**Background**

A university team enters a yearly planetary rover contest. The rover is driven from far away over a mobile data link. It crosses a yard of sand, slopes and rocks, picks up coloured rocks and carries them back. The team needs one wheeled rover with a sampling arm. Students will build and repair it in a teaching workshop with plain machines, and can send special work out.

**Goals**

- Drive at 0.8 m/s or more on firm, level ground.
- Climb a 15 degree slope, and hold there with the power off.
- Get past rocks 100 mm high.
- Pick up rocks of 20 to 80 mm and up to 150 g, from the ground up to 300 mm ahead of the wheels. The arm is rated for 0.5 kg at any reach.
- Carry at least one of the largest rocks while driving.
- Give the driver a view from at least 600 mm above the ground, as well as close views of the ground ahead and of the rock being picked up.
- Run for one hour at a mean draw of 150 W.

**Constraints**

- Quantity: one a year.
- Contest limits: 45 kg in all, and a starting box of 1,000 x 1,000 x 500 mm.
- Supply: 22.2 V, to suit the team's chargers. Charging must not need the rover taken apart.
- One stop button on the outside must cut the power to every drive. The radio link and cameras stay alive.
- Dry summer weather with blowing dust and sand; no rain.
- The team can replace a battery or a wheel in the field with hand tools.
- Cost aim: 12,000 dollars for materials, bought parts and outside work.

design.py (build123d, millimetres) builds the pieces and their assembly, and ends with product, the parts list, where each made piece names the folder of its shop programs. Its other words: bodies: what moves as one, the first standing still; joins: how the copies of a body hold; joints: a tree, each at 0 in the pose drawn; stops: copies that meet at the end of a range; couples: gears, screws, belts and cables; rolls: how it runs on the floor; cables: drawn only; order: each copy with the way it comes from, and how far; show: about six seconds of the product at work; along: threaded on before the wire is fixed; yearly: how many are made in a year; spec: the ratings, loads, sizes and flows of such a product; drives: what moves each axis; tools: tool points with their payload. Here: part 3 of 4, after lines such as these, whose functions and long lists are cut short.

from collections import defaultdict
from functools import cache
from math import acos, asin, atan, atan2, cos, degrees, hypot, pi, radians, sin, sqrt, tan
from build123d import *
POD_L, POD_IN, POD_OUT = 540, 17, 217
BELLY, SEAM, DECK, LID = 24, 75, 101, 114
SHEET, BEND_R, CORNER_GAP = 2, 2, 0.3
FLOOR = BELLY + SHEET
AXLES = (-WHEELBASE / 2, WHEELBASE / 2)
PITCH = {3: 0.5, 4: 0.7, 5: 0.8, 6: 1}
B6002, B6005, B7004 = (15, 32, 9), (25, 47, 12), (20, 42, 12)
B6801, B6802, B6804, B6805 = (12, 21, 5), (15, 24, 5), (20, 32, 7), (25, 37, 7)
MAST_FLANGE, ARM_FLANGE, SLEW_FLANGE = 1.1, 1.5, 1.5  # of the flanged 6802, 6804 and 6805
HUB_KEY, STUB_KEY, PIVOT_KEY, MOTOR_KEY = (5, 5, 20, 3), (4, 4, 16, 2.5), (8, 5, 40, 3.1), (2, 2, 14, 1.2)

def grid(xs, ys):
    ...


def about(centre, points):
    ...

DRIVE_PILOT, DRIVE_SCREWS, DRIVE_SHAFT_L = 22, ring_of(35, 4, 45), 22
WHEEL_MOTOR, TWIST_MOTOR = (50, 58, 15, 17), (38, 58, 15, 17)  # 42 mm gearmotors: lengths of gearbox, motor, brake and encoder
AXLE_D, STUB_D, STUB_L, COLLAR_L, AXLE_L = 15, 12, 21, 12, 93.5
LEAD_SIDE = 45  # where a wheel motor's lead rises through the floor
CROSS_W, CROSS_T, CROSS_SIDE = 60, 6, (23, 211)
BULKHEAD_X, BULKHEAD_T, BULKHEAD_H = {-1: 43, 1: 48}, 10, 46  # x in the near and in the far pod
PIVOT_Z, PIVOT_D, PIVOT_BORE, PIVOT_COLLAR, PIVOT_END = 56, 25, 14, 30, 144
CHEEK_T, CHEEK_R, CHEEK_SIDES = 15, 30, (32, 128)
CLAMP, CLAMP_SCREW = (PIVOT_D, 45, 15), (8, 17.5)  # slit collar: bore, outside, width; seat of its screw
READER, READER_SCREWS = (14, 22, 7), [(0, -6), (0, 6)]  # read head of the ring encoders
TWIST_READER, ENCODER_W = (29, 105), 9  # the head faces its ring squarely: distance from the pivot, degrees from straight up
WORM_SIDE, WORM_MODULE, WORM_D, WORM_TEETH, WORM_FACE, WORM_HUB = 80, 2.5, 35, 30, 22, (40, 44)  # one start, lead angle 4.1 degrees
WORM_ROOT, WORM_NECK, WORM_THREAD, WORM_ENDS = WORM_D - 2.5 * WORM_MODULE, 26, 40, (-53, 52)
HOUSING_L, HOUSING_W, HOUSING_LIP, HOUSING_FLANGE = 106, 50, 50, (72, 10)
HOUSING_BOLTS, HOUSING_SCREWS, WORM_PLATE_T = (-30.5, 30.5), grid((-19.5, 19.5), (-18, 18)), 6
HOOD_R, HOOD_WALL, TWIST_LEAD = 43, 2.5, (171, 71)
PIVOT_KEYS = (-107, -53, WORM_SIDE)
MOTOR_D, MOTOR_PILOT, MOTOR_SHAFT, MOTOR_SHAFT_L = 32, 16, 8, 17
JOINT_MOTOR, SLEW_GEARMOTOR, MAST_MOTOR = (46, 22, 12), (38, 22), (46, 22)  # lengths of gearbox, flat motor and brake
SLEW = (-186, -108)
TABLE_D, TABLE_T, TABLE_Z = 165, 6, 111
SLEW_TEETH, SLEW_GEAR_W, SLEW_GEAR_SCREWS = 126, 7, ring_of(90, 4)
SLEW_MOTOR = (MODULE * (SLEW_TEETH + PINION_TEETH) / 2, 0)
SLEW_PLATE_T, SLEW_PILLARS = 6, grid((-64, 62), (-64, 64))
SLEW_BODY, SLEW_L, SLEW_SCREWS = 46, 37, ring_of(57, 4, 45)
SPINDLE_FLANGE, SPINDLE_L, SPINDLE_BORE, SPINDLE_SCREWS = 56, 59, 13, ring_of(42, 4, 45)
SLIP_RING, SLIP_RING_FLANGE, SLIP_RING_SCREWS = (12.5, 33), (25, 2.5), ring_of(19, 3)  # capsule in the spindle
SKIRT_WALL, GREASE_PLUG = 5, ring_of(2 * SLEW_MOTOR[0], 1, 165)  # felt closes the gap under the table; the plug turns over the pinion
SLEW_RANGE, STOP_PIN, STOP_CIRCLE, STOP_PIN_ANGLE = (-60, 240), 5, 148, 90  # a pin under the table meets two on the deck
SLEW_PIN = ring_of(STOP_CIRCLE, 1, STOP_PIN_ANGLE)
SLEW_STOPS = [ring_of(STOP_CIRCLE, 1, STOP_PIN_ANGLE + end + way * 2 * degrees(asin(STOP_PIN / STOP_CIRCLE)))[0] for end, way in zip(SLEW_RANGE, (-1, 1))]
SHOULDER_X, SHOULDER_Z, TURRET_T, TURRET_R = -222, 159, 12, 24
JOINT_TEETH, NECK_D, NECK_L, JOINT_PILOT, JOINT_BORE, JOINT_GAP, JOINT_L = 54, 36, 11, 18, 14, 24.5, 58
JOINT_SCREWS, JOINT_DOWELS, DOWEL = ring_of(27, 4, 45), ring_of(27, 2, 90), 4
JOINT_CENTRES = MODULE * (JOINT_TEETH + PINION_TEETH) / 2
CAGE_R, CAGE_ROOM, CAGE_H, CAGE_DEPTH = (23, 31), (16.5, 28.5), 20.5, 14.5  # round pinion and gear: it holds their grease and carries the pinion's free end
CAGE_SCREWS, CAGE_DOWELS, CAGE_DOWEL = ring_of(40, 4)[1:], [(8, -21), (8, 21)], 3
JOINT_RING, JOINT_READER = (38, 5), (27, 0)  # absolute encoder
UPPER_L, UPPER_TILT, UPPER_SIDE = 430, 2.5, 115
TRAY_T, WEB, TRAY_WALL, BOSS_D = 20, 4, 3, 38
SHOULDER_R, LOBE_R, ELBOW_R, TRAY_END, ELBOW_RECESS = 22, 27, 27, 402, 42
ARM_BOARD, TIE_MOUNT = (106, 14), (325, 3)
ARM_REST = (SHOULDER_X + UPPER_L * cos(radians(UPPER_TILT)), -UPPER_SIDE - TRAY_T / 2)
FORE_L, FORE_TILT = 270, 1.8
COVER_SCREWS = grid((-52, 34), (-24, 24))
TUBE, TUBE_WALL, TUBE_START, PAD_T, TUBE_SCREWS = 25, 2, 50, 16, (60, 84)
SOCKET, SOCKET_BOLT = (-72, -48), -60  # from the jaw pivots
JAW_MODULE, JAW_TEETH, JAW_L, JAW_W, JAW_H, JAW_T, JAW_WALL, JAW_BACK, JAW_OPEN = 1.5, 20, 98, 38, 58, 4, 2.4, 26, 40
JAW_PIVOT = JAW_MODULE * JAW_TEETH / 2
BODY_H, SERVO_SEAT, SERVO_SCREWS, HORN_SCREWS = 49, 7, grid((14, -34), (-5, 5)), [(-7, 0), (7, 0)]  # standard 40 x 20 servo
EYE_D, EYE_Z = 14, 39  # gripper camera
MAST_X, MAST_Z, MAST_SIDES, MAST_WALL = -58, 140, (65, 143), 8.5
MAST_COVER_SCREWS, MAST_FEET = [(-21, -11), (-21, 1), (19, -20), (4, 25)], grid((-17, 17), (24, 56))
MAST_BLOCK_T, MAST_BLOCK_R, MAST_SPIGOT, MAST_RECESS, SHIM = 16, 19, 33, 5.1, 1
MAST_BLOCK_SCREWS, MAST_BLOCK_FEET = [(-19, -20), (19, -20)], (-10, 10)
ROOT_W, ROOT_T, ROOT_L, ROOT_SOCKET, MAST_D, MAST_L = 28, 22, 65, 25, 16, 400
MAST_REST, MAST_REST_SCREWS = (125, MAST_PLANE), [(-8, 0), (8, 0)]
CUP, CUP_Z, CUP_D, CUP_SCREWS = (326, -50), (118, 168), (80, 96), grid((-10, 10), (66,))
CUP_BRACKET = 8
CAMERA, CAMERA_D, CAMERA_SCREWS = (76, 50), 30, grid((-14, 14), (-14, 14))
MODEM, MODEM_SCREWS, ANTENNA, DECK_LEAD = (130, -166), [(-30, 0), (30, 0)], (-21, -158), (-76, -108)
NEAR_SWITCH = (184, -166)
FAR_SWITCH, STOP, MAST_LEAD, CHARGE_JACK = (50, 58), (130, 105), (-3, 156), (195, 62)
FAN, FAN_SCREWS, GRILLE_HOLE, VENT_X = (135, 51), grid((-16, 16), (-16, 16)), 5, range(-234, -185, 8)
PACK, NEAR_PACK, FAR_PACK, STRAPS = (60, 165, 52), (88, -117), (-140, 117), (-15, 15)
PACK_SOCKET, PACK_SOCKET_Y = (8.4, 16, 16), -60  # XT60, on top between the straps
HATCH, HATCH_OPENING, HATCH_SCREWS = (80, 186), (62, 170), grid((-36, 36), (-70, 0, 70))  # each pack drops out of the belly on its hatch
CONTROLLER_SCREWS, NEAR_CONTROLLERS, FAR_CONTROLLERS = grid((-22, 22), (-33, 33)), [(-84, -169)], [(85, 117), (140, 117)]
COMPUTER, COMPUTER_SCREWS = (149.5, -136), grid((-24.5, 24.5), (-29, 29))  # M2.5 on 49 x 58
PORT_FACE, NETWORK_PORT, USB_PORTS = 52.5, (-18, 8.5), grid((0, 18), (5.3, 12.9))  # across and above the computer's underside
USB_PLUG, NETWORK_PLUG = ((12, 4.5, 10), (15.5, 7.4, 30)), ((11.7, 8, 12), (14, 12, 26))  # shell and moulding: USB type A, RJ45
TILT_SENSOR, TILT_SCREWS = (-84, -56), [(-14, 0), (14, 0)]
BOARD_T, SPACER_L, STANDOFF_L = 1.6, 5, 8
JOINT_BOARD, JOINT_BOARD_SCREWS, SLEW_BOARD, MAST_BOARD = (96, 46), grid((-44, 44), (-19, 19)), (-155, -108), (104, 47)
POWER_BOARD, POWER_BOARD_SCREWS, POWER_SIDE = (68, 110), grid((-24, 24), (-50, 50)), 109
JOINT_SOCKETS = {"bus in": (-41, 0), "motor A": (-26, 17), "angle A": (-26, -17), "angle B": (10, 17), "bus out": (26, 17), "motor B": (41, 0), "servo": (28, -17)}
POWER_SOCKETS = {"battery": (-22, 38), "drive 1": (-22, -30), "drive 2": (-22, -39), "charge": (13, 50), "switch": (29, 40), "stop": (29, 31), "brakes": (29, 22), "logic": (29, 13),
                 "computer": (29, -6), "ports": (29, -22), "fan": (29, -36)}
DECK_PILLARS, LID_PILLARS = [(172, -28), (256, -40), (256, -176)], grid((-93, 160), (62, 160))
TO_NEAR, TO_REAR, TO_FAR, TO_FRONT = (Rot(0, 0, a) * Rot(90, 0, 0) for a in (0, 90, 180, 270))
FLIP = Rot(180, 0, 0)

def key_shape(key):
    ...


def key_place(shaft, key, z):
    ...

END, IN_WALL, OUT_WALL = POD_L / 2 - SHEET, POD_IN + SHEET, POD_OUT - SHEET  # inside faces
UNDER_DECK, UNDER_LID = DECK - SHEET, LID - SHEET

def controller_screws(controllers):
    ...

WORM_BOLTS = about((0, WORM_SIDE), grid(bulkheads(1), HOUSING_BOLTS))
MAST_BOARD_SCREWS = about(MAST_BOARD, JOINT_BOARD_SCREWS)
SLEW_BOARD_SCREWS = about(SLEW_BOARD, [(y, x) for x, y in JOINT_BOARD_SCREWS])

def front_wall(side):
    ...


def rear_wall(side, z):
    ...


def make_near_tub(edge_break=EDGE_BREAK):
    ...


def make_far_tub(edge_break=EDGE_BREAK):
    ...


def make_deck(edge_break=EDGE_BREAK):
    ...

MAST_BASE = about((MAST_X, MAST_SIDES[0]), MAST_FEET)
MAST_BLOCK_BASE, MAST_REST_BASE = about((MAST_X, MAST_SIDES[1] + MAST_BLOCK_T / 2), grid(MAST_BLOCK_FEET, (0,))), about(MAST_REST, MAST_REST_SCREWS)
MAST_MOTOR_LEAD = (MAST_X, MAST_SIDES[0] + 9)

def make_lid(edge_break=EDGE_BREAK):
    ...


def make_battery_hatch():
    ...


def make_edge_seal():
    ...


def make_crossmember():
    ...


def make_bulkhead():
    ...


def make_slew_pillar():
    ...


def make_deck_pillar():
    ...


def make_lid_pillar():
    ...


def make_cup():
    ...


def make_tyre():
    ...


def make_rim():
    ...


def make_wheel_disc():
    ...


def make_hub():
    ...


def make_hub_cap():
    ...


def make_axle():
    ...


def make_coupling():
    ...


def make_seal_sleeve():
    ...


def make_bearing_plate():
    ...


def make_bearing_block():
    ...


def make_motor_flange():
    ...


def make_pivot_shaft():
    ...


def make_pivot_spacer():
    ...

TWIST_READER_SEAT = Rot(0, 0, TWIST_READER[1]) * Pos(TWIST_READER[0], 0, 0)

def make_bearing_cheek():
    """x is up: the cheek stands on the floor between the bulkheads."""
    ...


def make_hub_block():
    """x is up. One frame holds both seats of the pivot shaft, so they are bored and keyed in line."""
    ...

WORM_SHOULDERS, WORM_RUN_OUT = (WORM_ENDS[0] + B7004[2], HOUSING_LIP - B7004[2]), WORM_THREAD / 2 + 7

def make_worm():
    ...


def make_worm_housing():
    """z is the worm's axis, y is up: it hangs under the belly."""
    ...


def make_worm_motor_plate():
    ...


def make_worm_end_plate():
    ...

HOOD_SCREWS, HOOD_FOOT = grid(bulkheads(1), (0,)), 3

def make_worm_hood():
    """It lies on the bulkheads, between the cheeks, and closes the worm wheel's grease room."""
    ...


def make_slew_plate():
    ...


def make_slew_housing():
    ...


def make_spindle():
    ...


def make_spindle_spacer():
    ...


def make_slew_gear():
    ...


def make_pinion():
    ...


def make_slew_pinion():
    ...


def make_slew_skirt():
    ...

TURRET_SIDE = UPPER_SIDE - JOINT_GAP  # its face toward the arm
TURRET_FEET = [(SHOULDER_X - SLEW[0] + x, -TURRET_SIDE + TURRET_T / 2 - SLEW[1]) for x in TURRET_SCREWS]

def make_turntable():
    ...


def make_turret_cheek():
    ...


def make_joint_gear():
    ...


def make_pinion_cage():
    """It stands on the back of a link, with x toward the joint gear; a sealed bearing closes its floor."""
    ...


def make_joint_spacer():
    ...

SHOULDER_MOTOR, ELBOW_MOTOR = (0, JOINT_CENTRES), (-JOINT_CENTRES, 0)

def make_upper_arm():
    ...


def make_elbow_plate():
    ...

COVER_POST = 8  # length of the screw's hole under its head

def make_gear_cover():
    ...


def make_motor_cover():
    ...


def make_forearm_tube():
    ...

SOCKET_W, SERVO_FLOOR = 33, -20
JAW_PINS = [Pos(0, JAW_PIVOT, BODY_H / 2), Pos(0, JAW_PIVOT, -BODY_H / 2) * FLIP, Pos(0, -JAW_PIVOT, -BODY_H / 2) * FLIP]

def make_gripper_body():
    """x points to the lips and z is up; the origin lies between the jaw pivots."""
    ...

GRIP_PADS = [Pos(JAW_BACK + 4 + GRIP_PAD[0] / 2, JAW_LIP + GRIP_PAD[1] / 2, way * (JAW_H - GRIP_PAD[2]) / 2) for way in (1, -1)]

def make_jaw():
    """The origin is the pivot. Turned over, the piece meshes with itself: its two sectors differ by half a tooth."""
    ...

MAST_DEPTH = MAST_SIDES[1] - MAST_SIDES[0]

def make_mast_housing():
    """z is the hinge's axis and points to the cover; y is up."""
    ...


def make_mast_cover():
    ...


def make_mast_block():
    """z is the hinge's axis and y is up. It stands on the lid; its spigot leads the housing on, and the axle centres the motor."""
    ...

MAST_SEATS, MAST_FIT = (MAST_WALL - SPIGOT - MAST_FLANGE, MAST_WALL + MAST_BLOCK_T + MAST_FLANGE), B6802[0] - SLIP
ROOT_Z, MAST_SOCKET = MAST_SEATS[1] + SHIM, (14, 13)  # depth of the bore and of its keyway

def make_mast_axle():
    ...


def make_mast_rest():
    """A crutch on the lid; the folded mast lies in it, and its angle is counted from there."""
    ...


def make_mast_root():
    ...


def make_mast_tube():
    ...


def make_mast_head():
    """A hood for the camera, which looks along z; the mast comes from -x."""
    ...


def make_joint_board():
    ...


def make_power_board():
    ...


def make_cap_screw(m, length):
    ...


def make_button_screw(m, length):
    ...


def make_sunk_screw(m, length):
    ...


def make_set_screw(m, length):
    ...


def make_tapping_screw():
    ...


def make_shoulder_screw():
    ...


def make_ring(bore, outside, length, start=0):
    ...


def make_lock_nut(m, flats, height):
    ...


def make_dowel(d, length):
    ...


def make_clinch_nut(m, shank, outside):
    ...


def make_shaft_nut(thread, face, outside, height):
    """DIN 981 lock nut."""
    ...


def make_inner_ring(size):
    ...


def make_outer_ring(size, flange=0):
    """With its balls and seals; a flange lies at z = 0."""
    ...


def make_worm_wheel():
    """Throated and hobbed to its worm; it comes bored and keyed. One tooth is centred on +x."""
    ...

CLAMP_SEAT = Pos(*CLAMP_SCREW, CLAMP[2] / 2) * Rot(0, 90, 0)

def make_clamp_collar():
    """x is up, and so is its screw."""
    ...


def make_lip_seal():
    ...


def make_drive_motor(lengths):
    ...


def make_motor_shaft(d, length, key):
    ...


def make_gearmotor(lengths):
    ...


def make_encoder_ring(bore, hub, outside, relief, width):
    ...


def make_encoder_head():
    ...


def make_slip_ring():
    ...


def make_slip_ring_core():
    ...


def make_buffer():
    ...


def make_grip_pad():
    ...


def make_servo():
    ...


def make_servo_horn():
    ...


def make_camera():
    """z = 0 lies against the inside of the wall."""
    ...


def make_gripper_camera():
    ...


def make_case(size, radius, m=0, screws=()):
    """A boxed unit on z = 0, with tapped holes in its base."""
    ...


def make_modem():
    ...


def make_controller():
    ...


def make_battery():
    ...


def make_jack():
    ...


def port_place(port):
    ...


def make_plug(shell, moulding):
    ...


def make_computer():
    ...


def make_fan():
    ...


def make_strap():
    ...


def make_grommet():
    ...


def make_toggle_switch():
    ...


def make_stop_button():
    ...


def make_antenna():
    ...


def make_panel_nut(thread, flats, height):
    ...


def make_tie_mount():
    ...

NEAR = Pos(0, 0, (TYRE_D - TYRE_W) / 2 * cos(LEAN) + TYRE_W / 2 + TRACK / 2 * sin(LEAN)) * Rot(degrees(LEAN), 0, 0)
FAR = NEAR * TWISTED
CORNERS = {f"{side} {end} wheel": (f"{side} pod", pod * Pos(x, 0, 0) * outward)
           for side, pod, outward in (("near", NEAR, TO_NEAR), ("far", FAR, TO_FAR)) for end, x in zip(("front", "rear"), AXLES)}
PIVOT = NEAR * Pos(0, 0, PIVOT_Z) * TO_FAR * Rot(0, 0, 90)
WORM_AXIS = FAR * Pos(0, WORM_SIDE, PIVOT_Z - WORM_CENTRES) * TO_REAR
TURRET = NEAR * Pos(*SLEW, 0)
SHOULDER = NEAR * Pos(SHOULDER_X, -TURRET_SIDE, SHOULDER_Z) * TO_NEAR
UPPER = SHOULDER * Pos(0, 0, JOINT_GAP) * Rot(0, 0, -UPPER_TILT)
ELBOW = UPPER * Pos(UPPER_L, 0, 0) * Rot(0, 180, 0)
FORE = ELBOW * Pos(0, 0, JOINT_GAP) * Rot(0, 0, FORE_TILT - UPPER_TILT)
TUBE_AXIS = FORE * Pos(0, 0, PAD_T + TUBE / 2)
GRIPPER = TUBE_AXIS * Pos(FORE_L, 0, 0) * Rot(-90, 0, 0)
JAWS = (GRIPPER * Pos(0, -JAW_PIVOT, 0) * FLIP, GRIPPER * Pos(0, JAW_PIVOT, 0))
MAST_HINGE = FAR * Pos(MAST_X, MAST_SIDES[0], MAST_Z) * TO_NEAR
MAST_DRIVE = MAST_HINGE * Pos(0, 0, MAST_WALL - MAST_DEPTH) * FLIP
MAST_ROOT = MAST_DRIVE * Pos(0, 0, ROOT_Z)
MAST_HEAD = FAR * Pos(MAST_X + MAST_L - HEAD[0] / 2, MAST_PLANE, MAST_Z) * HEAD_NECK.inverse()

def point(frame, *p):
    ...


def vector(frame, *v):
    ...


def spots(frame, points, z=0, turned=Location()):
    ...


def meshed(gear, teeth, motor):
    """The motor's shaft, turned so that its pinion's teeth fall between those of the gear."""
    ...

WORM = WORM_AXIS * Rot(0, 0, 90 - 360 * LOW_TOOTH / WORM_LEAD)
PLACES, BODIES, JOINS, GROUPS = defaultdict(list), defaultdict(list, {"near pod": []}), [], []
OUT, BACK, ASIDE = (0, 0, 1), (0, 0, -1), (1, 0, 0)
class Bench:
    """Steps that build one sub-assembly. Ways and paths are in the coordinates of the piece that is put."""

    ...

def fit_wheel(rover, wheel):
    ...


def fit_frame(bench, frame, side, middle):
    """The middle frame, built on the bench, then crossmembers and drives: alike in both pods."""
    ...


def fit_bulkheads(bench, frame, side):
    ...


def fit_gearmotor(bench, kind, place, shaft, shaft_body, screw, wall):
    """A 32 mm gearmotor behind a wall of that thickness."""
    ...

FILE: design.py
def fit_joint(bench, link, seat, gear, gear_body, motor, pinion_body, cage):
    """Bearings, gearmotor, gears, encoder and cage of the shoulder or the elbow."""
    bench.bearing("F6804", link * Pos(0, 0, -ARM_FLANGE), bench.body, gear_body, BACK, seat=seat)
    bench.put("Joint spacer", link * Pos(0, 0, B6804[2] - ARM_FLANGE), body=gear_body)
    bench.bearing("F6804", link * Pos(0, 0, TRAY_T + ARM_FLANGE) * FLIP, bench.body, gear_body, BACK, seat=seat)
    shaft = meshed(gear, JOINT_TEETH, motor)
    keyed = fit_gearmotor(bench, "Joint", motor, shaft, pinion_body, "Button screw M3x10", WEB)
    bench.put("Pinion", shaft, OUT, 20, pinion_body, (keyed, "glue"))  # keyed, with retaining compound
    axle = Bench(f"{bench.name} gear", gear_body)
    wheel = axle.put("Joint gear", gear)
    axle.put("Dowel 4x10", spots(gear, JOINT_DOWELS, -WEB), BACK, 12, join=(wheel, "press"))
    bench.take(axle, gear, BACK)
    bench.put("Joint encoder ring", link * Pos(0, 0, TRAY_T + ARM_FLANGE), body=gear_body)
    bench.put("Shaft nut M20", link * Pos(0, 0, TRAY_T + ARM_FLANGE + JOINT_RING[1]), body=gear_body)
    fit_reader(bench, link * Pos(*JOINT_READER, TRAY_T))
    case = Bench(f"{bench.name} cage", bench.body)
    floor = case.put("Pinion cage", cage)
    case.bearing(6801, cage * Pos(0, 0, CAGE_DEPTH), bench.body, pinion_body, BACK, seat=floor, travel=25)
    case.put("Dowel 3x8", spots(cage, CAGE_DOWELS, 0.5 - WEB), BACK, 10, join=(floor, "press"))
    bench.take(case, cage, travel=35)
    bench.screws("Button screw M3x10", cage, CAGE_SCREWS, -WEB, FLIP)


def fit_reader(bench, place):
    bench.put("Encoder head", place, travel=20)
    bench.screws("Button screw M3x12", place, READER_SCREWS, READER[2])


def worm_unit():
    worm, first = Bench("worm", "worm"), len(BODIES["far pod"])
    shaft = worm.put("Worm", WORM)
    worm.bearing(7004, WORM_AXIS * Pos(0, 0, WORM_ENDS[0]), "far pod", "worm", BACK, shaft=shaft)
    worm.bearing(7004, WORM_AXIS * Pos(0, 0, WORM_SHOULDERS[1]), "far pod", "worm", shaft=shaft)
    motor, face = Bench("worm motor", "far pod"), Pos(0, 0, HOUSING_L / 2 + WORM_PLATE_T)
    motor.put("Worm motor plate", WORM_AXIS * face * FLIP)
    motor.unit(("Twist gearmotor", WORM_AXIS * face * FLIP, "far pod"), ("Twist gearmotor shaft", WORM * face * FLIP, "worm"), BACK)
    motor.screws("Countersunk screw M4x12", WORM_AXIS * face * FLIP, DRIVE_SCREWS, WORM_PLATE_T)
    unit, end = Bench("worm unit", "far pod"), WORM_AXIS * Rot(0, 180, 0)
    JOINS.append([BODIES["far pod"][first], unit.put("Worm housing", WORM_AXIS), "glue"])
    unit.take(worm, WORM_AXIS, BACK, 110)
    unit.put("Worm end plate", end * face * FLIP, BACK)  # foil shims under it set the end float; they are not drawn
    unit.screws("Cap screw M4x14", end * face, HOUSING_SCREWS)
    unit.take(motor, WORM_AXIS)
    unit.screws("Cap screw M4x14", WORM_AXIS * face, HOUSING_SCREWS)
    return unit


def far_frame():
    """Pivot shaft, worm wheel, cheeks and bulkheads, built where every screw and the nut can be reached."""
    bench, along = Bench("far frame", "far pod"), lambda y: PIVOT * Pos(0, 0, y)
    inner, outer = (FAR * Pos(0, y, PIVOT_Z) * facing * Rot(0, 0, 90) for y, facing in zip(CHEEK_SIDES, (TO_FAR, TO_NEAR)))
    cheeks = [Bench(f"{name} cheek", "far pod") for name in ("inner", "outer")]
    for cheek, place in zip(cheeks, (inner, outer)):
        seat = cheek.put("Bearing cheek", place)
        cheek.bearing(6005, place * Pos(0, 0, CHEEK_T - B6005[2]), "far pod", "near pod", seat=seat)
    start, ring = CHEEK_SIDES[0] + CHEEK_T, CHEEK_SIDES[1] - CHEEK_T + B6005[2]
    bench.put("Pivot shaft", PIVOT, body="near pod")
    bench.take(cheeks[0], PIVOT, travel=120)
    bench.put("Pivot spacer", along(start), travel=120, body="near pod")
    bench.put("Pivot key", [PIVOT * key_place(PIVOT_D, PIVOT_KEY, y) for y in PIVOT_KEYS], ASIDE, 20, "near pod")
    bench.put("Worm wheel", along(WORM_SIDE), travel=120, body="near pod")
    bench.put("Pivot spacer", along(WORM_SIDE + WORM_HUB[1] / 2), body="near pod")
    bench.take(cheeks[1], PIVOT)
    bench.put("Twist encoder ring", along(ring), body="near pod")
    bench.put("Shaft nut M25", along(ring + ENCODER_W), body="near pod")
    fit_reader(bench, outer * TWIST_READER_SEAT * FLIP)
    fit_bulkheads(bench, FAR, 1)
    hood = FAR * Pos(0, WORM_SIDE, FLOOR + BULKHEAD_H)
    bench.put("Worm hood", hood)
    bench.screws("Button screw M4x12", hood, HOOD_SCREWS, HOOD_FOOT)
    return bench


def near_frame():
    bench = Bench("near frame", "near pod")
    bench.put("Hub block", PIVOT * Pos(0, 0, -CHEEK_SIDES[1]))
    fit_bulkheads(bench, NEAR, -1)
    return bench


def fit_camera(bench, wall, way):
    bench.put("Camera", wall * Pos(0, 0, -SHEET), way)
    bench.screws("Button screw M3x8", wall, CAMERA_SCREWS)


def fit_switch(bench, wall, way):
    bench.put("Master switch", wall, way, 25)
    bench.put("Switch nut", wall, travel=20)


def fit_board(bench, piece, place, screws, screw):
    bench.put("Board spacer", spots(place, screws, -SPACER_L))
    bench.put(piece, place, travel=80)
    bench.screws(screw, place, screws, BOARD_T)


def power_board_place(frame, side):
    return frame * Pos(AXLES[1], side * POWER_SIDE, FLOOR + CROSS_T + SPACER_L)


def fit_battery(rover, body, frame, pack):
    bench, seat = Bench(f"{body} battery", body), frame * Pos(*pack, BELLY)
    bench.put("Battery hatch", seat * Pos(0, 0, -SHEET))
    battery = bench.put("Battery", seat)
    for x in STRAPS:
        bench.put("Battery strap", seat * Pos(x, 0, 0), "threaded", join=(battery, "tie"))
    rover.take(bench, frame, BACK, 70)
    rover.put("Button screw M3x6", spots(seat, HATCH_SCREWS, -SHEET, FLIP), travel=7, body=body)


def fit_hatch_nuts(bench, frame, tub, pack):
    bench.put("Clinch nut M3", spots(frame, about(pack, HATCH_SCREWS), FLOOR), join=(tub, "press"))


def fit_electrics(bench, frame, side, tub, controllers):
    bench.put("Grommet", spots(frame, grid(AXLES, (side * LEAD_SIDE,)), FLOOR), join=(tub, "snap"))
    fit_camera(bench, frame * front_wall(side), [(0, 0, -6), (0, 80, 0)])
    jack = frame * rear_wall(side * CHARGE_JACK[0], CHARGE_JACK[1])
    bench.put("Charge socket", jack, travel=20)
    bench.put("Charge socket nut", jack * Pos(0, 0, -SHEET) * FLIP, travel=15)
    fan = frame * rear_wall(side * FAN[0], FAN[1])
    bench.put("Fan", fan * Pos(0, 0, -SHEET), (0, 1, 0), 80)
    bench.screws("Button screw M3x16", fan, FAN_SCREWS)
    bench.put("Lock nut M3", spots(fan, FAN_SCREWS, -SHEET - 10, FLIP), travel=6)
    bench.put("Motor controller", spots(frame, controllers, FLOOR), travel=90)
    bench.screws("Button screw M3x8", frame, controller_screws(controllers), BELLY, FLIP)
    fit_board(bench, "Power board", power_board_place(frame, side), POWER_BOARD_SCREWS, "Button screw M3x12")


def fit_on_standoffs(bench, piece, place, screws, m):
    name = bench.put(piece, place, travel=90)
    bench.screws(f"Button screw M{m}x8", place, screws, BOARD_T)
    return name


def fit_pillars(bench, frame, piece, points):
    bench.put(piece, spots(frame, points, FLOOR), travel=90)
    bench.screws("Button screw M5x12", frame, points, BELLY, FLIP)


def fit_inserts(bench, host, m, places):
    for place in places:
        bench.put(f"Insert M{m}", place, travel=8, join=(host, "press"))


def mast():
    head = Bench("mast head", "mast")
    hood = head.put("Mast head", MAST_HEAD)
    fit_camera(head, MAST_HEAD, BACK)
    pole = Bench("mast", "mast")
    root = pole.put("Mast root", MAST_ROOT)
    tube = pole.put("Mast tube", MAST_ROOT * Pos(ROOT_L - ROOT_SOCKET, 0, ROOT_T / 2) * Rot(0, 90, 0), join=(root, "glue"))
    pole.take(head, FAR, ASIDE)
    JOINS.append([hood, tube, "glue"])
    hinge, back = Bench("mast hinge", "far pod"), MAST_HINGE * Pos(0, 0, -MAST_DEPTH) * Rot(0, 180, 0)
    block = hinge.put("Mast block", back)
    hinge.bearing("F6802", MAST_DRIVE * Pos(0, 0, MAST_SEATS[0]), "far pod", "mast", BACK, seat=block)
    hinge.bearing("F6802", MAST_DRIVE * Pos(0, 0, MAST_SEATS[1]) * FLIP, "far pod", "mast", BACK, seat=block)
    hinge.put("Mast axle", MAST_DRIVE, BACK, body="mast")
    hinge.put("Shim ring", MAST_DRIVE * Pos(0, 0, MAST_SEATS[1]), body="mast")
    hinge.put("Hub key", MAST_DRIVE * key_place(B6802[0], HUB_KEY, ROOT_Z + ROOT_T / 2), ASIDE, 20, "mast")
    unit = Bench("mast unit", "far pod")
    housing = unit.put("Mast housing", MAST_HINGE)
    fit_inserts(unit, housing, 3, spots(MAST_HINGE, MAST_COVER_SCREWS) + spots(back, MAST_BLOCK_SCREWS))
    fit_inserts(unit, housing, 4, spots(FAR, MAST_BASE, LID, FLIP))
    fit_gearmotor(unit, "Mast", MAST_DRIVE, MAST_DRIVE, "mast", "Button screw M3x10", MAST_WALL - MAST_RECESS)
    unit.put("Mast cover", MAST_HINGE)
    unit.screws("Button screw M3x8", MAST_HINGE, MAST_COVER_SCREWS, 3)
    unit.take(hinge, back)
    unit.screws("Button screw M3x20", back, MAST_BLOCK_SCREWS, MAST_BLOCK_T)
    unit.take(pole, MAST_ROOT)
    unit.put("Set screw M4x6", MAST_ROOT * Pos(0, -B6802[0] / 2 - 6, ROOT_T / 2) * Rot(90, 0, 0), travel=10, body="mast")
    return unit

def far_pod():
    pod = Bench("far pod", "far pod")
    tub = pod.put("Far tub", FAR)
    pod.put("Standoff M3", spots(FAR, MAST_BOARD_SCREWS, BELLY), BACK, join=(tub, "press"))
    fit_hatch_nuts(pod, FAR, tub, FAR_PACK)
    fit_frame(pod, FAR, 1, far_frame())
    fit_switch(pod, FAR * rear_wall(*FAR_SWITCH), [(0, 0, -18), (0, 60, 0)])
    pod.put("Grommet", FAR * Pos(*TWIST_LEAD, FLOOR), join=(tub, "snap"))
    fit_on_standoffs(pod, "Joint board", FAR * Pos(*MAST_BOARD, BELLY + STANDOFF_L), JOINT_BOARD_SCREWS, 3)
    fit_electrics(pod, FAR, 1, tub, FAR_CONTROLLERS)
    fit_pillars(pod, FAR, "Lid pillar", LID_PILLARS)
    pod.take(worm_unit(), FAR, BACK)
    pod.screws("Cap screw M5x20", FAR, WORM_BOLTS, BELLY - HOUSING_FLANGE[1], FLIP)
    pod.put("Edge seal", FAR, join=(tub, "glue"))
    rest = Bench("mast rest", "far pod")
    fit_inserts(rest, rest.put("Mast rest", FAR * Pos(*MAST_REST, LID)), 4, spots(FAR, MAST_REST_BASE, LID, FLIP))
    lid = Bench("lid", "far pod")
    sheet = lid.put("Lid", FAR)
    lid.put("Grommet", spots(FAR, [MAST_LEAD, MAST_MOTOR_LEAD], LID), join=(sheet, "snap"))
    lid.put("Stop button", FAR * Pos(*STOP, LID))
    lid.put("Stop button nut", FAR * Pos(*STOP, UNDER_LID) * FLIP)
    lid.take(rest, FAR)
    lid.take(mast(), FAR)
    lid.screws("Button screw M4x8", FAR, MAST_BASE + MAST_BLOCK_BASE + MAST_REST_BASE, UNDER_LID, FLIP)
    pod.take(lid, FAR, travel=80)
    pod.screws("Button screw M5x12", FAR, LID_PILLARS, LID)
    return pod


SLEW_GEAR = TURRET * Pos(0, 0, TABLE_Z - SLEW_GEAR_W)
SLEW_DRIVE = TURRET * Pos(*SLEW_MOTOR, UNDER_DECK - SLEW_PLATE_T)
SHOULDER_DRIVE = UPPER * Pos(*SHOULDER_MOTOR, WEB) * FLIP
ELBOW_DRIVE = FORE * Pos(*ELBOW_MOTOR, WEB) * FLIP


def deck():
    turret, table = Bench("turret", "turret"), TURRET * Pos(0, 0, TABLE_Z)
    top = turret.put("Turntable", table)
    turret.put("Dowel 5x12", spots(table, SLEW_PIN, TABLE_T - 12), BACK, 15, join=(top, "press"))
    turret.put("Spindle", table, BACK)
    turret.screws("Countersunk screw M4x12", table, SPINDLE_SCREWS, TABLE_T)
    turret.put("Turret cheek", SHOULDER * Pos(0, 0, -TURRET_T), (0, 1, 0))
    turret.screws("Countersunk screw M6x16", table, TURRET_FEET, 0, FLIP)
    turret.put("Slew gear", SLEW_GEAR, BACK)
    turret.screws("Countersunk screw M4x12", table, SLEW_GEAR_SCREWS, TABLE_T)
    turret.screws("Button screw M4x6", table, GREASE_PLUG, TABLE_T)
    ring = table * Pos(0, 0, TABLE_T - 1)
    turret.unit(("Slip ring", ring, "turret"), ("Slip ring core", ring, "near pod"), travel=45)
    turret.screws("Button screw M3x8", ring, SLIP_RING_SCREWS, SLIP_RING_FLANGE[1])
    housing, bottom = Bench("slew housing", "near pod"), UNDER_DECK - SLEW_L
    seat = housing.put("Slew housing", TURRET * Pos(0, 0, bottom))
    housing.bearing("F6805", TURRET * Pos(0, 0, bottom - SLEW_FLANGE), "near pod", "turret", BACK, seat=seat)
    housing.put("Spindle spacer", TURRET * Pos(0, 0, bottom - SLEW_FLANGE + B6805[2]), body="turret")
    housing.bearing("F6805", TURRET * Pos(0, 0, UNDER_DECK + SLEW_FLANGE) * FLIP, "near pod", "turret", BACK, seat=seat)
    bench = Bench("deck", "near pod")
    sheet = bench.put("Deck", NEAR)
    bench.put("Clinch nut M3", spots(NEAR, about(MODEM, MODEM_SCREWS), UNDER_DECK, FLIP), join=(sheet, "press"))
    plate = bench.put("Slew plate", TURRET * Pos(0, 0, UNDER_DECK - SLEW_PLATE_T), BACK)
    bench.put("Dowel 5x16", spots(TURRET, SLEW_STOPS, UNDER_DECK - SLEW_PLATE_T), travel=20, join=(plate, "press"))
    bench.take(housing, NEAR, BACK)
    bench.screws("Button screw M4x14", TURRET, SLEW_SCREWS, DECK)
    shaft = meshed(SLEW_GEAR, SLEW_TEETH, SLEW_DRIVE)
    keyed = fit_gearmotor(bench, "Slew", SLEW_DRIVE, shaft, "slew pinion", "Button screw M3x12", SLEW_PLATE_T)
    bench.put("Slew pinion", shaft, OUT, 20, "slew pinion", (keyed, "glue"))  # keyed, with retaining compound; this light load needs no cage
    bench.put("Slew skirt", TURRET * Pos(0, 0, DECK), join=(sheet, "glue"))
    bench.take(turret, travel=70)
    bench.put("Shaft nut M25", TURRET * Pos(0, 0, bottom - SLEW_FLANGE) * FLIP, travel=40, body="turret")
    bench.put("Grommet", NEAR * Pos(*DECK_LEAD, DECK), join=(sheet, "snap"))
    fit_switch(bench, NEAR * Pos(*NEAR_SWITCH, DECK), BACK)
    bench.put("Arm buffer", NEAR * Pos(*ARM_REST, DECK))
    bench.screws("Button screw M5x8", NEAR, [ARM_REST], UNDER_DECK, FLIP)
    bench.put("Antenna", NEAR * Pos(*ANTENNA, DECK))
    bench.put("Antenna nut", NEAR * Pos(*ANTENNA, UNDER_DECK) * FLIP)
    return bench


def padded_jaw(body, place):
    bench = Bench(body, body)
    jaw = bench.put("Jaw", place)
    bench.put("Grip pad", [place * pad for pad in GRIP_PADS], (0, -1, 0), 10, join=(jaw, "glue"))
    return bench


def gripper():
    bench, servo = Bench("gripper", "forearm"), GRIPPER * Pos(0, -JAW_PIVOT, 0)
    body = bench.put("Gripper body", GRIPPER)
    fit_inserts(bench, body, 3, [GRIPPER * pin for pin in JAW_PINS])
    bench.unit(("Servo", servo, "forearm"), ("Servo horn", servo, "jaw"), travel=60)
    bench.screws("Tapping screw 2.9x9.5", servo, SERVO_SCREWS, SERVO_SEAT + 2.5)
    bench.take(padded_jaw("jaw", JAWS[0]), JAWS[0], ASIDE)
    bench.put("Button screw M3x8", spots(servo, HORN_SCREWS, JAW_H / 2), travel=9, body="jaw")
    bench.take(padded_jaw("idle jaw", JAWS[1]), JAWS[1], (0, 1, 0))
    for pin in JAW_PINS:
        bench.put("Shoulder screw", GRIPPER * pin, travel=12)
    bench.put("Gripper camera", GRIPPER * Pos(SOCKET[0] - 4, 0, EYE_Z) * Rot(0, 90, 0), BACK, join=(body, "glue"))
    return bench


def forearm():
    bench = Bench("forearm", "forearm")
    fit_joint(bench, FORE, bench.put("Elbow plate", FORE), ELBOW, "upper arm", ELBOW_DRIVE, "elbow pinion", ELBOW_DRIVE * Pos(0, 0, WEB))
    bench.put("Forearm tube", TUBE_AXIS)
    bench.put("Button screw M5x12", spots(FORE, grid(TUBE_SCREWS, (0,)), PAD_T + TUBE_WALL), travel=36)
    cover = Bench("motor cover", "forearm")
    fit_inserts(cover, cover.put("Motor cover", FORE * Pos(0, 0, WEB)), 3, spots(FORE, COVER_SCREWS, WEB, FLIP))
    bench.take(cover, FORE, travel=90)
    bench.put("Gear cover", FORE, BACK)
    bench.put("Button screw M3x16", spots(FORE, COVER_SCREWS, -COVER_POST, FLIP), travel=30)
    bench.take(gripper(), GRIPPER, ASIDE)
    bolt = GRIPPER * Pos(SOCKET_BOLT, SOCKET_W / 2, 0) * Rot(-90, 0, 0)
    bench.put("Cap screw M4x40", bolt, travel=41)
    bench.put("Lock nut M4", bolt * Pos(0, 0, -SOCKET_W) * FLIP)
    return bench


ARM_BOARD_PLACE = UPPER * Pos(*ARM_BOARD, WEB + SPACER_L)
COMPUTER_PLACE = NEAR * Pos(*COMPUTER, BELLY + STANDOFF_L)
SLEW_BOARD_PLACE = NEAR * Pos(*SLEW_BOARD, BELLY + STANDOFF_L) * Rot(0, 0, 90)


def arm():
    bench = Bench("arm", "upper arm")
    tray = bench.put("Upper arm", UPPER)
    fit_joint(bench, UPPER, tray, SHOULDER, "turret", SHOULDER_DRIVE, "shoulder pinion", SHOULDER_DRIVE * Pos(0, 0, WEB) * Rot(0, 0, 90))
    fit_board(bench, "Joint board", ARM_BOARD_PLACE, JOINT_BOARD_SCREWS, "Button screw M3x10")
    bench.put("Tie mount", UPPER * Pos(*TIE_MOUNT, WEB), join=(tray, "glue"))
    bench.take(forearm(), UPPER, BACK)
    bench.screws("Button screw M4x12", UPPER * Pos(UPPER_L, 0, 0), JOINT_SCREWS, WEB)
    return bench


def rover():
    bench = Bench("rover", "near pod")
    tub = bench.put("Near tub", NEAR)
    for m, points in ((3, SLEW_BOARD_SCREWS), (2.5, about(COMPUTER, COMPUTER_SCREWS))):
        bench.put(f"Standoff M{m}", spots(NEAR, points, BELLY), BACK, join=(tub, "press"))
    fit_hatch_nuts(bench, NEAR, tub, NEAR_PACK)
    cup_wall = NEAR * rear_wall(CUP[1], 0)
    bench.put("Clinch nut M4", spots(cup_wall, CUP_SCREWS, -SHEET, FLIP), join=(tub, "press"))
    fit_frame(bench, NEAR, -1, near_frame())
    bench.take(far_pod(), NEAR, (0, 1, 0), 170)
    collar = PIVOT * Pos(0, 0, -CHEEK_SIDES[1] - CLAMP[2])
    bench.put("Clamp collar", collar, [(0, 0, -18), (90, 0, 0)], join=("Pivot shaft-1", "clamp"))
    bench.put("Cap screw M6x20", collar * CLAMP_SEAT, travel=30)
    fit_on_standoffs(bench, "Joint board", SLEW_BOARD_PLACE, JOINT_BOARD_SCREWS, 3)
    computer = fit_on_standoffs(bench, "Computer", COMPUTER_PLACE, COMPUTER_SCREWS, 2.5)
    for piece, port in (("Network plug", NETWORK_PORT), *[("USB plug", port) for port in USB_PORTS]):
        bench.put(piece, COMPUTER_PLACE * port_place(port), [(0, 0, 13), (0, 70, 0)], join=(computer, "press"))
    fit_electrics(bench, NEAR, -1, tub, NEAR_CONTROLLERS)
    bench.put("Tilt sensor", NEAR * Pos(*TILT_SENSOR, FLOOR), travel=90)
    bench.screws("Button screw M3x8", NEAR, about(TILT_SENSOR, TILT_SCREWS), BELLY, FLIP)
    fit_pillars(bench, NEAR, "Slew pillar", about(SLEW, SLEW_PILLARS))
    fit_pillars(bench, NEAR, "Deck pillar", DECK_PILLARS)
    bench.take(deck(), travel=90)
    bench.screws("Button screw M5x16", TURRET, SLEW_PILLARS, DECK)
    bench.screws("Button screw M5x12", NEAR, DECK_PILLARS, DECK)
    bench.take(arm(), UPPER, [(0, 0, 6), (0, 150, 0)])
    bench.put("Button screw M4x20", spots(SHOULDER, JOINT_SCREWS, -TURRET_T, FLIP), travel=21, body="turret")
    bench.put("Modem", NEAR * Pos(*MODEM, DECK), travel=90)
    bench.put("Button screw M3x20", spots(NEAR, about(MODEM, MODEM_SCREWS), DECK + 15), travel=28)
    bench.put("Sample cup", NEAR * Pos(*CUP, 0), ASIDE)
    bench.screws("Button screw M4x14", cup_wall, CUP_SCREWS, CUP_BRACKET)
    for wheel in CORNERS:
        fit_wheel(bench, wheel)
    fit_battery(bench, "far pod", FAR, FAR_PACK)
    fit_battery(bench, "near pod", NEAR, NEAR_PACK)
    return GROUPS + bench.steps


ORDER = rover()


def copies(piece, shape):
    return [place * shape for place in PLACES[piece]]


if __name__ == "__main__":
    assembly = Compound(children=[
        *copies("Near tub", make_near_tub()),  # Near tub
        *copies("Crossmember", make_crossmember()),  # Crossmember
        *copies("Bulkhead", make_bulkhead()),  # Bulkhead
        *copies("Axle", make_axle()),  # Axle
        *copies("Bearing plate", make_bearing_plate()),  # Bearing plate
        *copies("Motor flange", make_motor_flange()),  # Motor flange
        *copies("Coupling", make_coupling()),  # Coupling
        *copies("Bearing block", make_bearing_block()),  # Bearing block
        *copies("Seal sleeve", make_seal_sleeve()),  # Seal sleeve
        *copies("Hub block", make_hub_block()),  # Hub block
        *copies("Far tub", make_far_tub()),  # Far tub
        *copies("Bearing cheek", make_bearing_cheek()),  # Bearing cheek
        *copies("Pivot shaft", make_pivot_shaft()),  # Pivot shaft
        *copies("Pivot spacer", make_pivot_spacer()),  # Pivot spacer
        *copies("Worm", make_worm()),  # Worm
        *copies("Worm motor plate", make_worm_motor_plate()),  # Worm motor plate
        *copies("Worm housing", make_worm_housing()),  # Worm housing
        *copies("Worm end plate", make_worm_end_plate()),  # Worm end plate
        *copies("Worm hood", make_worm_hood()),  # Worm hood
        *copies("Power board", make_power_board()),  # Power board
        *copies("Lid pillar", make_lid_pillar()),  # Lid pillar
        *copies("Edge seal", make_edge_seal()),  # Edge seal
        *copies("Lid", make_lid()),  # Lid
        *copies("Mast head", make_mast_head()),  # Mast head
        *copies("Mast root", make_mast_root()),  # Mast root
        *copies("Mast tube", make_mast_tube()),  # Mast tube
        *copies("Mast housing", make_mast_housing()),  # Mast housing
        *copies("Mast cover", make_mast_cover()),  # Mast cover
        *copies("Mast block", make_mast_block()),  # Mast block
        *copies("Mast axle", make_mast_axle()),  # Mast axle
        *copies("Mast rest", make_mast_rest()),  # Mast rest
        *copies("Joint board", make_joint_board()),  # Joint board
        *copies("Slew pillar", make_slew_pillar()),  # Slew pillar
        *copies("Deck pillar", make_deck_pillar()),  # Deck pillar
        *copies("Turntable", make_turntable()),  # Turntable
        *copies("Spindle", make_spindle()),  # Spindle
        *copies("Turret cheek", make_turret_cheek()),  # Turret cheek
        *copies("Slew gear", make_slew_gear()),  # Slew gear
        *copies("Joint gear", make_joint_gear()),  # Joint gear
        *copies("Slew housing", make_slew_housing()),  # Slew housing
        *copies("Spindle spacer", make_spindle_spacer()),  # Spindle spacer
        *copies("Deck", make_deck()),  # Deck
        *copies("Slew plate", make_slew_plate()),  # Slew plate
        *copies("Pinion", make_pinion()),  # Pinion
        *copies("Slew pinion", make_slew_pinion()),  # Slew pinion
        *copies("Slew skirt", make_slew_skirt()),  # Slew skirt
        *copies("Upper arm", make_upper_arm()),  # Upper arm
        *copies("Joint spacer", make_joint_spacer()),  # Joint spacer
        *copies("Pinion cage", make_pinion_cage()),  # Pinion cage
        *copies("Elbow plate", make_elbow_plate()),  # Elbow plate
        *copies("Forearm tube", make_forearm_tube()),  # Forearm tube
        *copies("Motor cover", make_motor_cover()),  # Motor cover
        *copies("Gear cover", make_gear_cover()),  # Gear cover
        *copies("Gripper body", make_gripper_body()),  # Gripper body
        *copies("Jaw", make_jaw()),  # Jaw
        *copies("Sample cup", make_cup()),  # Sample cup
        *copies("Rim", make_rim()),  # Rim
        *copies("Tyre", make_tyre()),  # Tyre
        *copies("Wheel disc", make_wheel_disc()),  # Wheel disc
        *copies("Hub", make_hub()),  # Hub
        *copies("Hub cap", make_hub_cap()),  # Hub cap
        *copies("Battery hatch", make_battery_hatch()),  # Battery hatch
        *copies("Standoff M3", make_ring(3, 4.2, STANDOFF_L)),  # Standoff M3
        *copies("Standoff M2.5", make_ring(2.5, 4.2, STANDOFF_L)),  # Standoff M2.5
        *copies("Clinch nut M3", make_clinch_nut(3, 4.2, 6.3)),  # Clinch nut M3
        *copies("Clinch nut M4", make_clinch_nut(4, 5.4, 7.9)),  # Clinch nut M4
        *copies("Stub key", key_shape(STUB_KEY)),  # Stub key
        *copies("Lip seal", make_lip_seal()),  # Lip seal
        *copies("Wheel gearmotor", make_drive_motor(WHEEL_MOTOR)),  # Wheel gearmotor
        *copies("Wheel gearmotor shaft", make_motor_shaft(STUB_D, DRIVE_SHAFT_L, STUB_KEY)),  # Wheel gearmotor shaft
        *copies("Hub key", key_shape(HUB_KEY)),  # Hub key
        *copies("Encoder head", make_encoder_head()),  # Encoder head
        *copies("Worm wheel", make_worm_wheel()),  # Worm wheel
        *copies("Clamp collar", make_clamp_collar()),  # Clamp collar
        *copies("Pivot key", key_shape(PIVOT_KEY)),  # Pivot key
        *copies("Twist encoder ring", make_encoder_ring(PIVOT_D, 31, 42, 4, ENCODER_W)),  # Twist encoder ring
        *copies("Joint encoder ring", make_encoder_ring(B6804[0], 23.5, JOINT_RING[0], 0.5, JOINT_RING[1])),  # Joint encoder ring
        *copies("Shaft nut M25", make_shaft_nut(25, 32, 38, 7)),  # Shaft nut M25
        *copies("Twist gearmotor", make_drive_motor(TWIST_MOTOR)),  # Twist gearmotor
        *copies("Twist gearmotor shaft", make_motor_shaft(STUB_D, DRIVE_SHAFT_L, STUB_KEY)),  # Twist gearmotor shaft
        *copies("Master switch", make_toggle_switch()),  # Master switch
        *copies("Switch nut", make_panel_nut(6, 8, 2)),  # Switch nut
        *copies("Charge socket", make_jack()),  # Charge socket
        *copies("Charge socket nut", make_panel_nut(8, 13, 4)),  # Charge socket nut
        *copies("Grommet", make_grommet()),  # Grommet
        *copies("Camera", make_camera()),  # Camera
        *copies("Fan", make_fan()),  # Fan
        *copies("Lock nut M3", make_lock_nut(3, 5.5, 4)),  # Lock nut M3
        *copies("Motor controller", make_controller()),  # Motor controller
        *copies("Board spacer", make_ring(3.2, 6, SPACER_L)),  # Board spacer
        *copies("Stop button", make_stop_button()),  # Stop button
        *copies("Stop button nut", make_panel_nut(22, 27, 5)),  # Stop button nut
        *copies("Insert M3", make_ring(3, 4, 4, -4)),  # Insert M3
        *copies("Insert M4", make_ring(4, 5, 6, -6)),  # Insert M4
        *copies("Joint gearmotor", make_gearmotor(JOINT_MOTOR)),  # Joint gearmotor
        *copies("Joint gearmotor shaft", make_motor_shaft(MOTOR_SHAFT, MOTOR_SHAFT_L, MOTOR_KEY)),  # Joint gearmotor shaft
        *copies("Computer", make_computer()),  # Computer
        *copies("USB plug", make_plug(*USB_PLUG)),  # USB plug
        *copies("Network plug", make_plug(*NETWORK_PLUG)),  # Network plug
        *copies("Tilt sensor", make_case((38, 26, 14), 2, 3, TILT_SCREWS)),  # Tilt sensor
        *copies("Dowel 5x12", make_dowel(STOP_PIN, 12)),  # Dowel 5x12
        *copies("Dowel 4x10", make_dowel(DOWEL, 10)),  # Dowel 4x10
        *copies("Dowel 3x8", make_dowel(CAGE_DOWEL, 8)),  # Dowel 3x8
        *copies("Dowel 5x16", make_dowel(STOP_PIN, 16)),  # Dowel 5x16
        *copies("Slew gearmotor", make_gearmotor(SLEW_GEARMOTOR)),  # Slew gearmotor
        *copies("Slew gearmotor shaft", make_motor_shaft(MOTOR_SHAFT, MOTOR_SHAFT_L, MOTOR_KEY)),  # Slew gearmotor shaft
        *copies("Mast gearmotor", make_gearmotor(MAST_MOTOR)),  # Mast gearmotor
        *copies("Mast gearmotor shaft", make_motor_shaft(MOTOR_SHAFT, MOTOR_SHAFT_L, MOTOR_KEY)),  # Mast gearmotor shaft
        *copies("Shim ring", make_ring(B6802[0], 21, SHIM)),  # Shim ring
        *copies("Slip ring", make_slip_ring()),  # Slip ring
        *copies("Slip ring core", make_slip_ring_core()),  # Slip ring core
        *copies("Arm buffer", make_buffer()),  # Arm buffer
        *copies("Grip pad", make_grip_pad()),  # Grip pad
        *copies("Antenna", make_antenna()),  # Antenna
        *copies("Antenna nut", make_panel_nut(10, 14, 4)),  # Antenna nut
        *copies("Tie mount", make_tie_mount()),  # Tie mount
        *copies("Shaft nut M20", make_shaft_nut(20, 26, 32, 6)),  # Shaft nut M20
        *copies("Servo", make_servo()),  # Servo
        *copies("Servo horn", make_servo_horn()),  # Servo horn
        *copies("Tapping screw 2.9x9.5", make_tapping_screw()),  # Tapping screw 2.9x9.5
        *copies("Shoulder screw", make_shoulder_screw()),  # Shoulder screw
        *copies("Gripper camera", make_gripper_camera()),  # Gripper camera
        *copies("Lock nut M4", make_lock_nut(4, 7, 5)),  # Lock nut M4
        *copies("Modem", make_modem()),  # Modem
        *copies("Battery", make_battery()),  # Battery
        *copies("Battery strap", make_strap()),  # Battery strap
        *copies("Inner ring 6002", make_inner_ring(B6002)),  # Inner ring 6002
        *copies("Inner ring 6005", make_inner_ring(B6005)),  # Inner ring 6005
        *copies("Inner ring 6801", make_inner_ring(B6801)),  # Inner ring 6801
        *copies("Inner ring 7004", make_inner_ring(B7004)),  # Inner ring 7004
        *copies("Inner ring F6802", make_inner_ring(B6802)),  # Inner ring F6802
        *copies("Inner ring F6804", make_inner_ring(B6804)),  # Inner ring F6804
        *copies("Inner ring F6805", make_inner_ring(B6805)),  # Inner ring F6805
        *copies("Outer ring 6002", make_outer_ring(B6002)),  # Outer ring 6002
        *copies("Outer ring 6005", make_outer_ring(B6005)),  # Outer ring 6005
        *copies("Outer ring 6801", make_outer_ring(B6801)),  # Outer ring 6801
        *copies("Outer ring 7004", make_outer_ring(B7004)),  # Outer ring 7004
        *copies("Outer ring F6802", make_outer_ring(B6802, MAST_FLANGE)),  # Outer ring F6802
        *copies("Outer ring F6804", make_outer_ring(B6804, ARM_FLANGE)),  # Outer ring F6804
        *copies("Outer ring F6805", make_outer_ring(B6805, SLEW_FLANGE)),  # Outer ring F6805
        *copies("Button screw M2.5x8", make_button_screw(2.5, 8)),  # Button screw M2.5x8
        *copies("Button screw M3x10", make_button_screw(3, 10)),  # Button screw M3x10
        *copies("Button screw M3x12", make_button_screw(3, 12)),  # Button screw M3x12
        *copies("Button screw M3x16", make_button_screw(3, 16)),  # Button screw M3x16
        *copies("Button screw M3x20", make_button_screw(3, 20)),  # Button screw M3x20
        *copies("Button screw M3x6", make_button_screw(3, 6)),  # Button screw M3x6
        *copies("Button screw M3x8", make_button_screw(3, 8)),  # Button screw M3x8
        *copies("Button screw M4x12", make_button_screw(4, 12)),  # Button screw M4x12
        *copies("Button screw M4x14", make_button_screw(4, 14)),  # Button screw M4x14
        *copies("Button screw M4x20", make_button_screw(4, 20)),  # Button screw M4x20
        *copies("Button screw M4x6", make_button_screw(4, 6)),  # Button screw M4x6
        *copies("Button screw M4x8", make_button_screw(4, 8)),  # Button screw M4x8
        *copies("Button screw M5x10", make_button_screw(5, 10)),  # Button screw M5x10
        *copies("Button screw M5x12", make_button_screw(5, 12)),  # Button screw M5x12
        *copies("Button screw M5x16", make_button_screw(5, 16)),  # Button screw M5x16
        *copies("Button screw M5x20", make_button_screw(5, 20)),  # Button screw M5x20
        *copies("Button screw M5x8", make_button_screw(5, 8)),  # Button screw M5x8
        *copies("Button screw M6x16", make_button_screw(6, 16)),  # Button screw M6x16
        *copies("Cap screw M4x10", make_cap_screw(4, 10)),  # Cap screw M4x10
        *copies("Cap screw M4x14", make_cap_screw(4, 14)),  # Cap screw M4x14
        *copies("Cap screw M4x40", make_cap_screw(4, 40)),  # Cap screw M4x40
        *copies("Cap screw M5x14", make_cap_screw(5, 14)),  # Cap screw M5x14
        *copies("Cap screw M5x20", make_cap_screw(5, 20)),  # Cap screw M5x20
        *copies("Cap screw M6x20", make_cap_screw(6, 20)),  # Cap screw M6x20
        *copies("Countersunk screw M3x10", make_sunk_screw(3, 10)),  # Countersunk screw M3x10
        *copies("Countersunk screw M4x12", make_sunk_screw(4, 12)),  # Countersunk screw M4x12
        *copies("Countersunk screw M6x16", make_sunk_screw(6, 16)),  # Countersunk screw M6x16
        *copies("Set screw M4x6", make_set_screw(4, 6)),  # Set screw M4x6
    ])


def made(name, material, finish):
    return {name: {"folder": name.lower().replace(" ", "_"), "material": material, "finish": finish}}


def threads(male, d, pitch, *spans):
    return {"threads": [{"male": male, "d": d, "pitch": pitch, "from": list(a), "to": list(b)} for a, b in spans]}


def tapped_holes(m, points, start, end):
    return threads(False, m, PITCH[m], *[((x, y, start), (x, y, end)) for x, y in points])


def on_axis(start, end):
    return (0, 0, start), (0, 0, end)


def bought(name, what, finish, grams, material="steel", **more):
    return {name: {"bought": what, "finish": finish, "material": material, **({"grams": grams} if grams else {}), **more}}


def gearmotor(name, what, finish, grams, holes):
    return bought(f"{name} gearmotor", what, finish, grams, **holes) | bought(f"{name} gearmotor shaft", what, "steel", None)


def hinge(name, on, frame, moves=None, way=1, **more):
    return {"name": name, "type": "hinge", "on": on, "moves": moves or name, "at": point(frame, 0, 0, 0), "axis": vector(frame, 0, 0, way), **more}


def named(piece, body):
    return next(name for name in BODIES[body] if name.rpartition("-")[0] == piece)


def drive(joint, kind, shaft_body, rated, peak, speed, **more):
    shaft = named(f"{kind} gearmotor shaft", shaft_body)
    return {"joint": joint, "by": [shaft.replace(" shaft", ""), shaft], "rated": rated, "peak": peak, "speed": speed, **more}


def cable(d, colour, *runs):
    """A lead along straight runs (body, frame, corners), its corners rounded to four diameters where there is room."""
    stops = [(body, (frame * Pos(*p)).position) for body, frame, corners in runs for p in corners]
    legs = [b - a for (_, a), (_, b) in zip(stops, stops[1:])]
    wanted = [0, *[4 * d * tan(radians(a.get_angle(b)) / 2) for a, b in zip(legs, legs[1:])], 0]
    share = [min(1, (leg.length - 0.5) / (wanted[k] + wanted[k + 1] + 1e-6)) for k, leg in enumerate(legs)]
    through = []
    for k, (body, corner) in enumerate(stops):
        setback = wanted[k] * min(share[max(k - 1, 0):k + 1])
        for leg, way in [(legs[j].normalized(), -1 if j < k else 1) for j in (k - 1, k) if 0 <= j < len(legs)]:
            through.append([body, [round(v, 2) for v in corner + leg * way * setback], [round(v, 4) for v in leg]])
    return {"d": d, "finish": f"{colour} rubber", "through": through}


def near(*corners):
    return "near pod", NEAR, corners


def far(*corners):
    return "far pod", FAR, corners


def rise(foot, z):
    """From a terminal straight up to a height."""
    return foot, (*foot[:2], z)


def drop(foot, z):
    return rise(foot, z)[::-1]


def power_socket(side, name):
    x, y = POWER_SOCKETS[name]
    return AXLES[1] + x, side * POWER_SIDE + y, FLOOR + CROSS_T + SPACER_L + BOARD_T


def slew_socket(name):
    x, y = JOINT_SOCKETS[name]
    return SLEW_BOARD[0] - y, SLEW_BOARD[1] + x, BELLY + STANDOFF_L + BOARD_T


def arm_socket(name):
    return *about(ARM_BOARD, [JOINT_SOCKETS[name]])[0], WEB + SPACER_L + BOARD_T


def mast_socket(name):
    return *about(MAST_BOARD, [JOINT_SOCKETS[name]])[0], BELLY + STANDOFF_L + BOARD_T


def beside(socket, x, y):
    """Another pin of the same socket."""
    return socket[0] + x, socket[1] + y, socket[2]


def terminal(controller, k):
    return controller[0] + 7.5 * (k - 2.5), controller[1] + 27, FLOOR + 19


def header(k):
    return COMPUTER[0] - 24, COMPUTER[1] + 8 * k - 20, BELLY + STANDOFF_L + BOARD_T + 8


def plugged(port, plug, bend, z):
    """Out of the back of a plug at the computer, and up."""
    x, y, level = COMPUTER[0] + port[0], COMPUTER[1] + PORT_FACE + plug[1][2], BELLY + STANDOFF_L + port[1]
    return (x, y, level), *rise((x, y + bend, level), z)


def usb(k, z):
    return plugged(USB_PORTS[k], USB_PLUG, 12 if k % 2 else 18, z)


def pack_lead(pack, y):
    """From the socket on top of a pack, along its back."""
    return [(pack[0], along, BELLY + PACK[2] + 6) for along in (pack[1] + PACK_SOCKET_Y + PACK_SOCKET[1] / 2, y)]


def charge_lead(side):
    y, z = side * CHARGE_JACK[0], CHARGE_JACK[1]
    return *rise(power_socket(side, "charge"), z), (232, y, z), (POD_L / 2 - 13, y, z)


def wheel_lead(side, end, z):
    return drop((AXLES[end], side * LEAD_SIDE, 19), z)


def through_pivot(x, z, beyond):
    """Down to the near end of the hollow pivot shaft, and out of its far end."""
    return near(*drop((x, -beyond, PIVOT_Z + z), 94)), far((x, beyond, PIVOT_Z + z))


def into_slip_ring(offset):
    return rise((SLEW[0], SLEW[1] - offset, 35), TABLE_Z + TABLE_T - 5 - SLIP_RING[1])


def through_turret(offset, out):
    """From the slip ring, in a free loop behind the cheek, and out through the shoulder gear."""
    z, behind = SHOULDER_Z + offset, 36 - TURRET_SIDE
    corners = [*rise((SLEW[0], SLEW[1] - offset, TABLE_Z + TABLE_T - 1 + SLIP_RING_FLANGE[1]), z), (SLEW[0], behind, z), (SHOULDER_X, behind, z)]
    return ("turret", NEAR, corners), ("upper arm", UPPER, [(0, offset, out)])


def under_flange(x, z):
    """A point against the upper wall of the tray."""
    return x, LOBE_R - TRAY_WALL - 2.2 + JOINT_CENTRES * (1 - x / UPPER_L), z


def through_elbow(x, y, level, out):
    """Under the upper flange of the tray, through the elbow gear, and up into the motor cover, where each lead lies in a free loop."""
    corners = [under_flange(190, level), under_flange(360, level), (394, y, 18), (UPPER_L - x, y, 18)]
    return ("upper arm", UPPER, corners), ("forearm", FORE, [(x, y, out)])


def down_forearm(x, y, top):
    """Down from its loop, along the tube, under the gripper's bolt and up out of its socket."""
    z = PAD_T + TUBE / 2 - y
    return "forearm", FORE, [(x, -6, top), (x, -6, z), (FORE_L + SOCKET[1] + 3.5, -6, z)]


WHEELS, (FAR_WHEELS, FAR_TWIST) = NEAR_CONTROLLERS[0], FAR_CONTROLLERS

CAMERA_BACK, STOP_Z, READER_TOP, MOTOR_END = 20 - END, 88, TRAY_T + READER[2], WEB + sum(JOINT_MOTOR) - 6
TWIST_READER_LEAD = (-TWIST_READER_SEAT.position.Y, CHEEK_SIDES[1] + READER[2], PIVOT_Z + TWIST_READER_SEAT.position.X)

# Rails. Each pod has its own 22.2 V 8 Ah pack, with a keyed XT60 plug on top, and its own power board.
#   A pack is charged in place at 2 A, from the socket in the rear wall through a fuse and a diode. Its lead has slack to unplug it below the belly.
#   Drive rail, 22.2 V, 25 A fuse, through relay K1. The master switch and one contact of the stop button are in series with the coil of each pod's relay.
#     outlet 1: the pod's wheel controller, limited to 2 x 9 A
#     outlet 2, behind a 5 A fuse: near, the slew board and through it the arm board (3 motors limited to 0.65 A, 2 brakes of 0.1 A, servo 5 V 1.9 A);
#       far, the twist controller (limited to 3.5 A) and the mast board (0.5 A)
#   Brakes of wheels and twist, 22.2 V, 0.2 A each: switched with the relay's coil, and joined to their motors' leads on each controller's last terminals.
#   Logic rail, 22.2 V, 3 A fuse, ahead of the relay: the three joint boards, which make 5 V from it for their processors and the ring encoders.
#   5 V, 2 A, ahead of the relay: computer, with tilt sensor and GPS on its header; spare in the far pod.
#   5 V, 2 A, ahead of the relay: the computer's ports (four cameras on USB, the modem on the network port) and the pod's fan.
# The leads of wheels and twist carry two motor, two brake and four encoder cores. The 32 mm gearmotors have their drivers built in:
# their leads carry supply, speed, direction, tacho and brake. The current limits keep each gearbox under its peak torque.
# The computer commands three controllers and three joint boards over RS-485. After a stop they stay idle until it enables them again.
# Springs apply the brakes: a stop, a blown fuse or a flat pack holds wheels, twist, shoulder and elbow. The mast has none, and gives way to a knock.
# Absolute rings read twist, shoulder and elbow. The slew counts from its stop pin, the mast from its rest.
# The arm's leads cross the slew in a slip ring. They are tied there, at the arm board, along the tray and at the forearm tube, and hang free between.
# Cameras and modem have small plugs at their own ends, which are threaded first; the boards' flat plugs pass the 14 mm bores end on, and the grommets are slit.
# On each board, small sockets of different rail or pin order differ in series or pin count, so that a lead fits no socket where it would do harm.
# Ties and the plugs on the boards are not drawn, nor the slack to lift deck and lid off and unplug them
CABLES = [
    # near pod, power
    cable(6, "red", near(*pack_lead(NEAR_PACK, power_socket(-1, "battery")[1]), *drop(power_socket(-1, "battery"), BELLY + PACK[2] + 6))),
    cable(3, "red", near(*charge_lead(-1))),
    cable(6, "red", near(*rise(power_socket(-1, "drive 1"), 89), *drop(terminal(WHEELS, 2), 89))),
    cable(4, "red", near(*rise(power_socket(-1, "drive 2"), 88), *drop(beside(slew_socket("bus in"), -4, 0), 88))),
    cable(2.5, "red", near(*rise(power_socket(-1, "logic"), 87), *drop(beside(slew_socket("bus in"), 5, 0), 87))),
    cable(2.5, "yellow", near(*rise(power_socket(-1, "brakes"), 92), *drop(terminal(WHEELS, 5), 92))),
    cable(3, "red", near(*rise(power_socket(-1, "computer"), 68), *drop(header(4), 68))),
    cable(3, "red", near(*rise(power_socket(-1, "ports"), 68), *drop(header(3), 68))),
    cable(3, "red", near(*rise(power_socket(-1, "switch"), 66), (226, -120, 72), (*NEAR_SWITCH, 68), (*NEAR_SWITCH, UNDER_DECK - 15))),
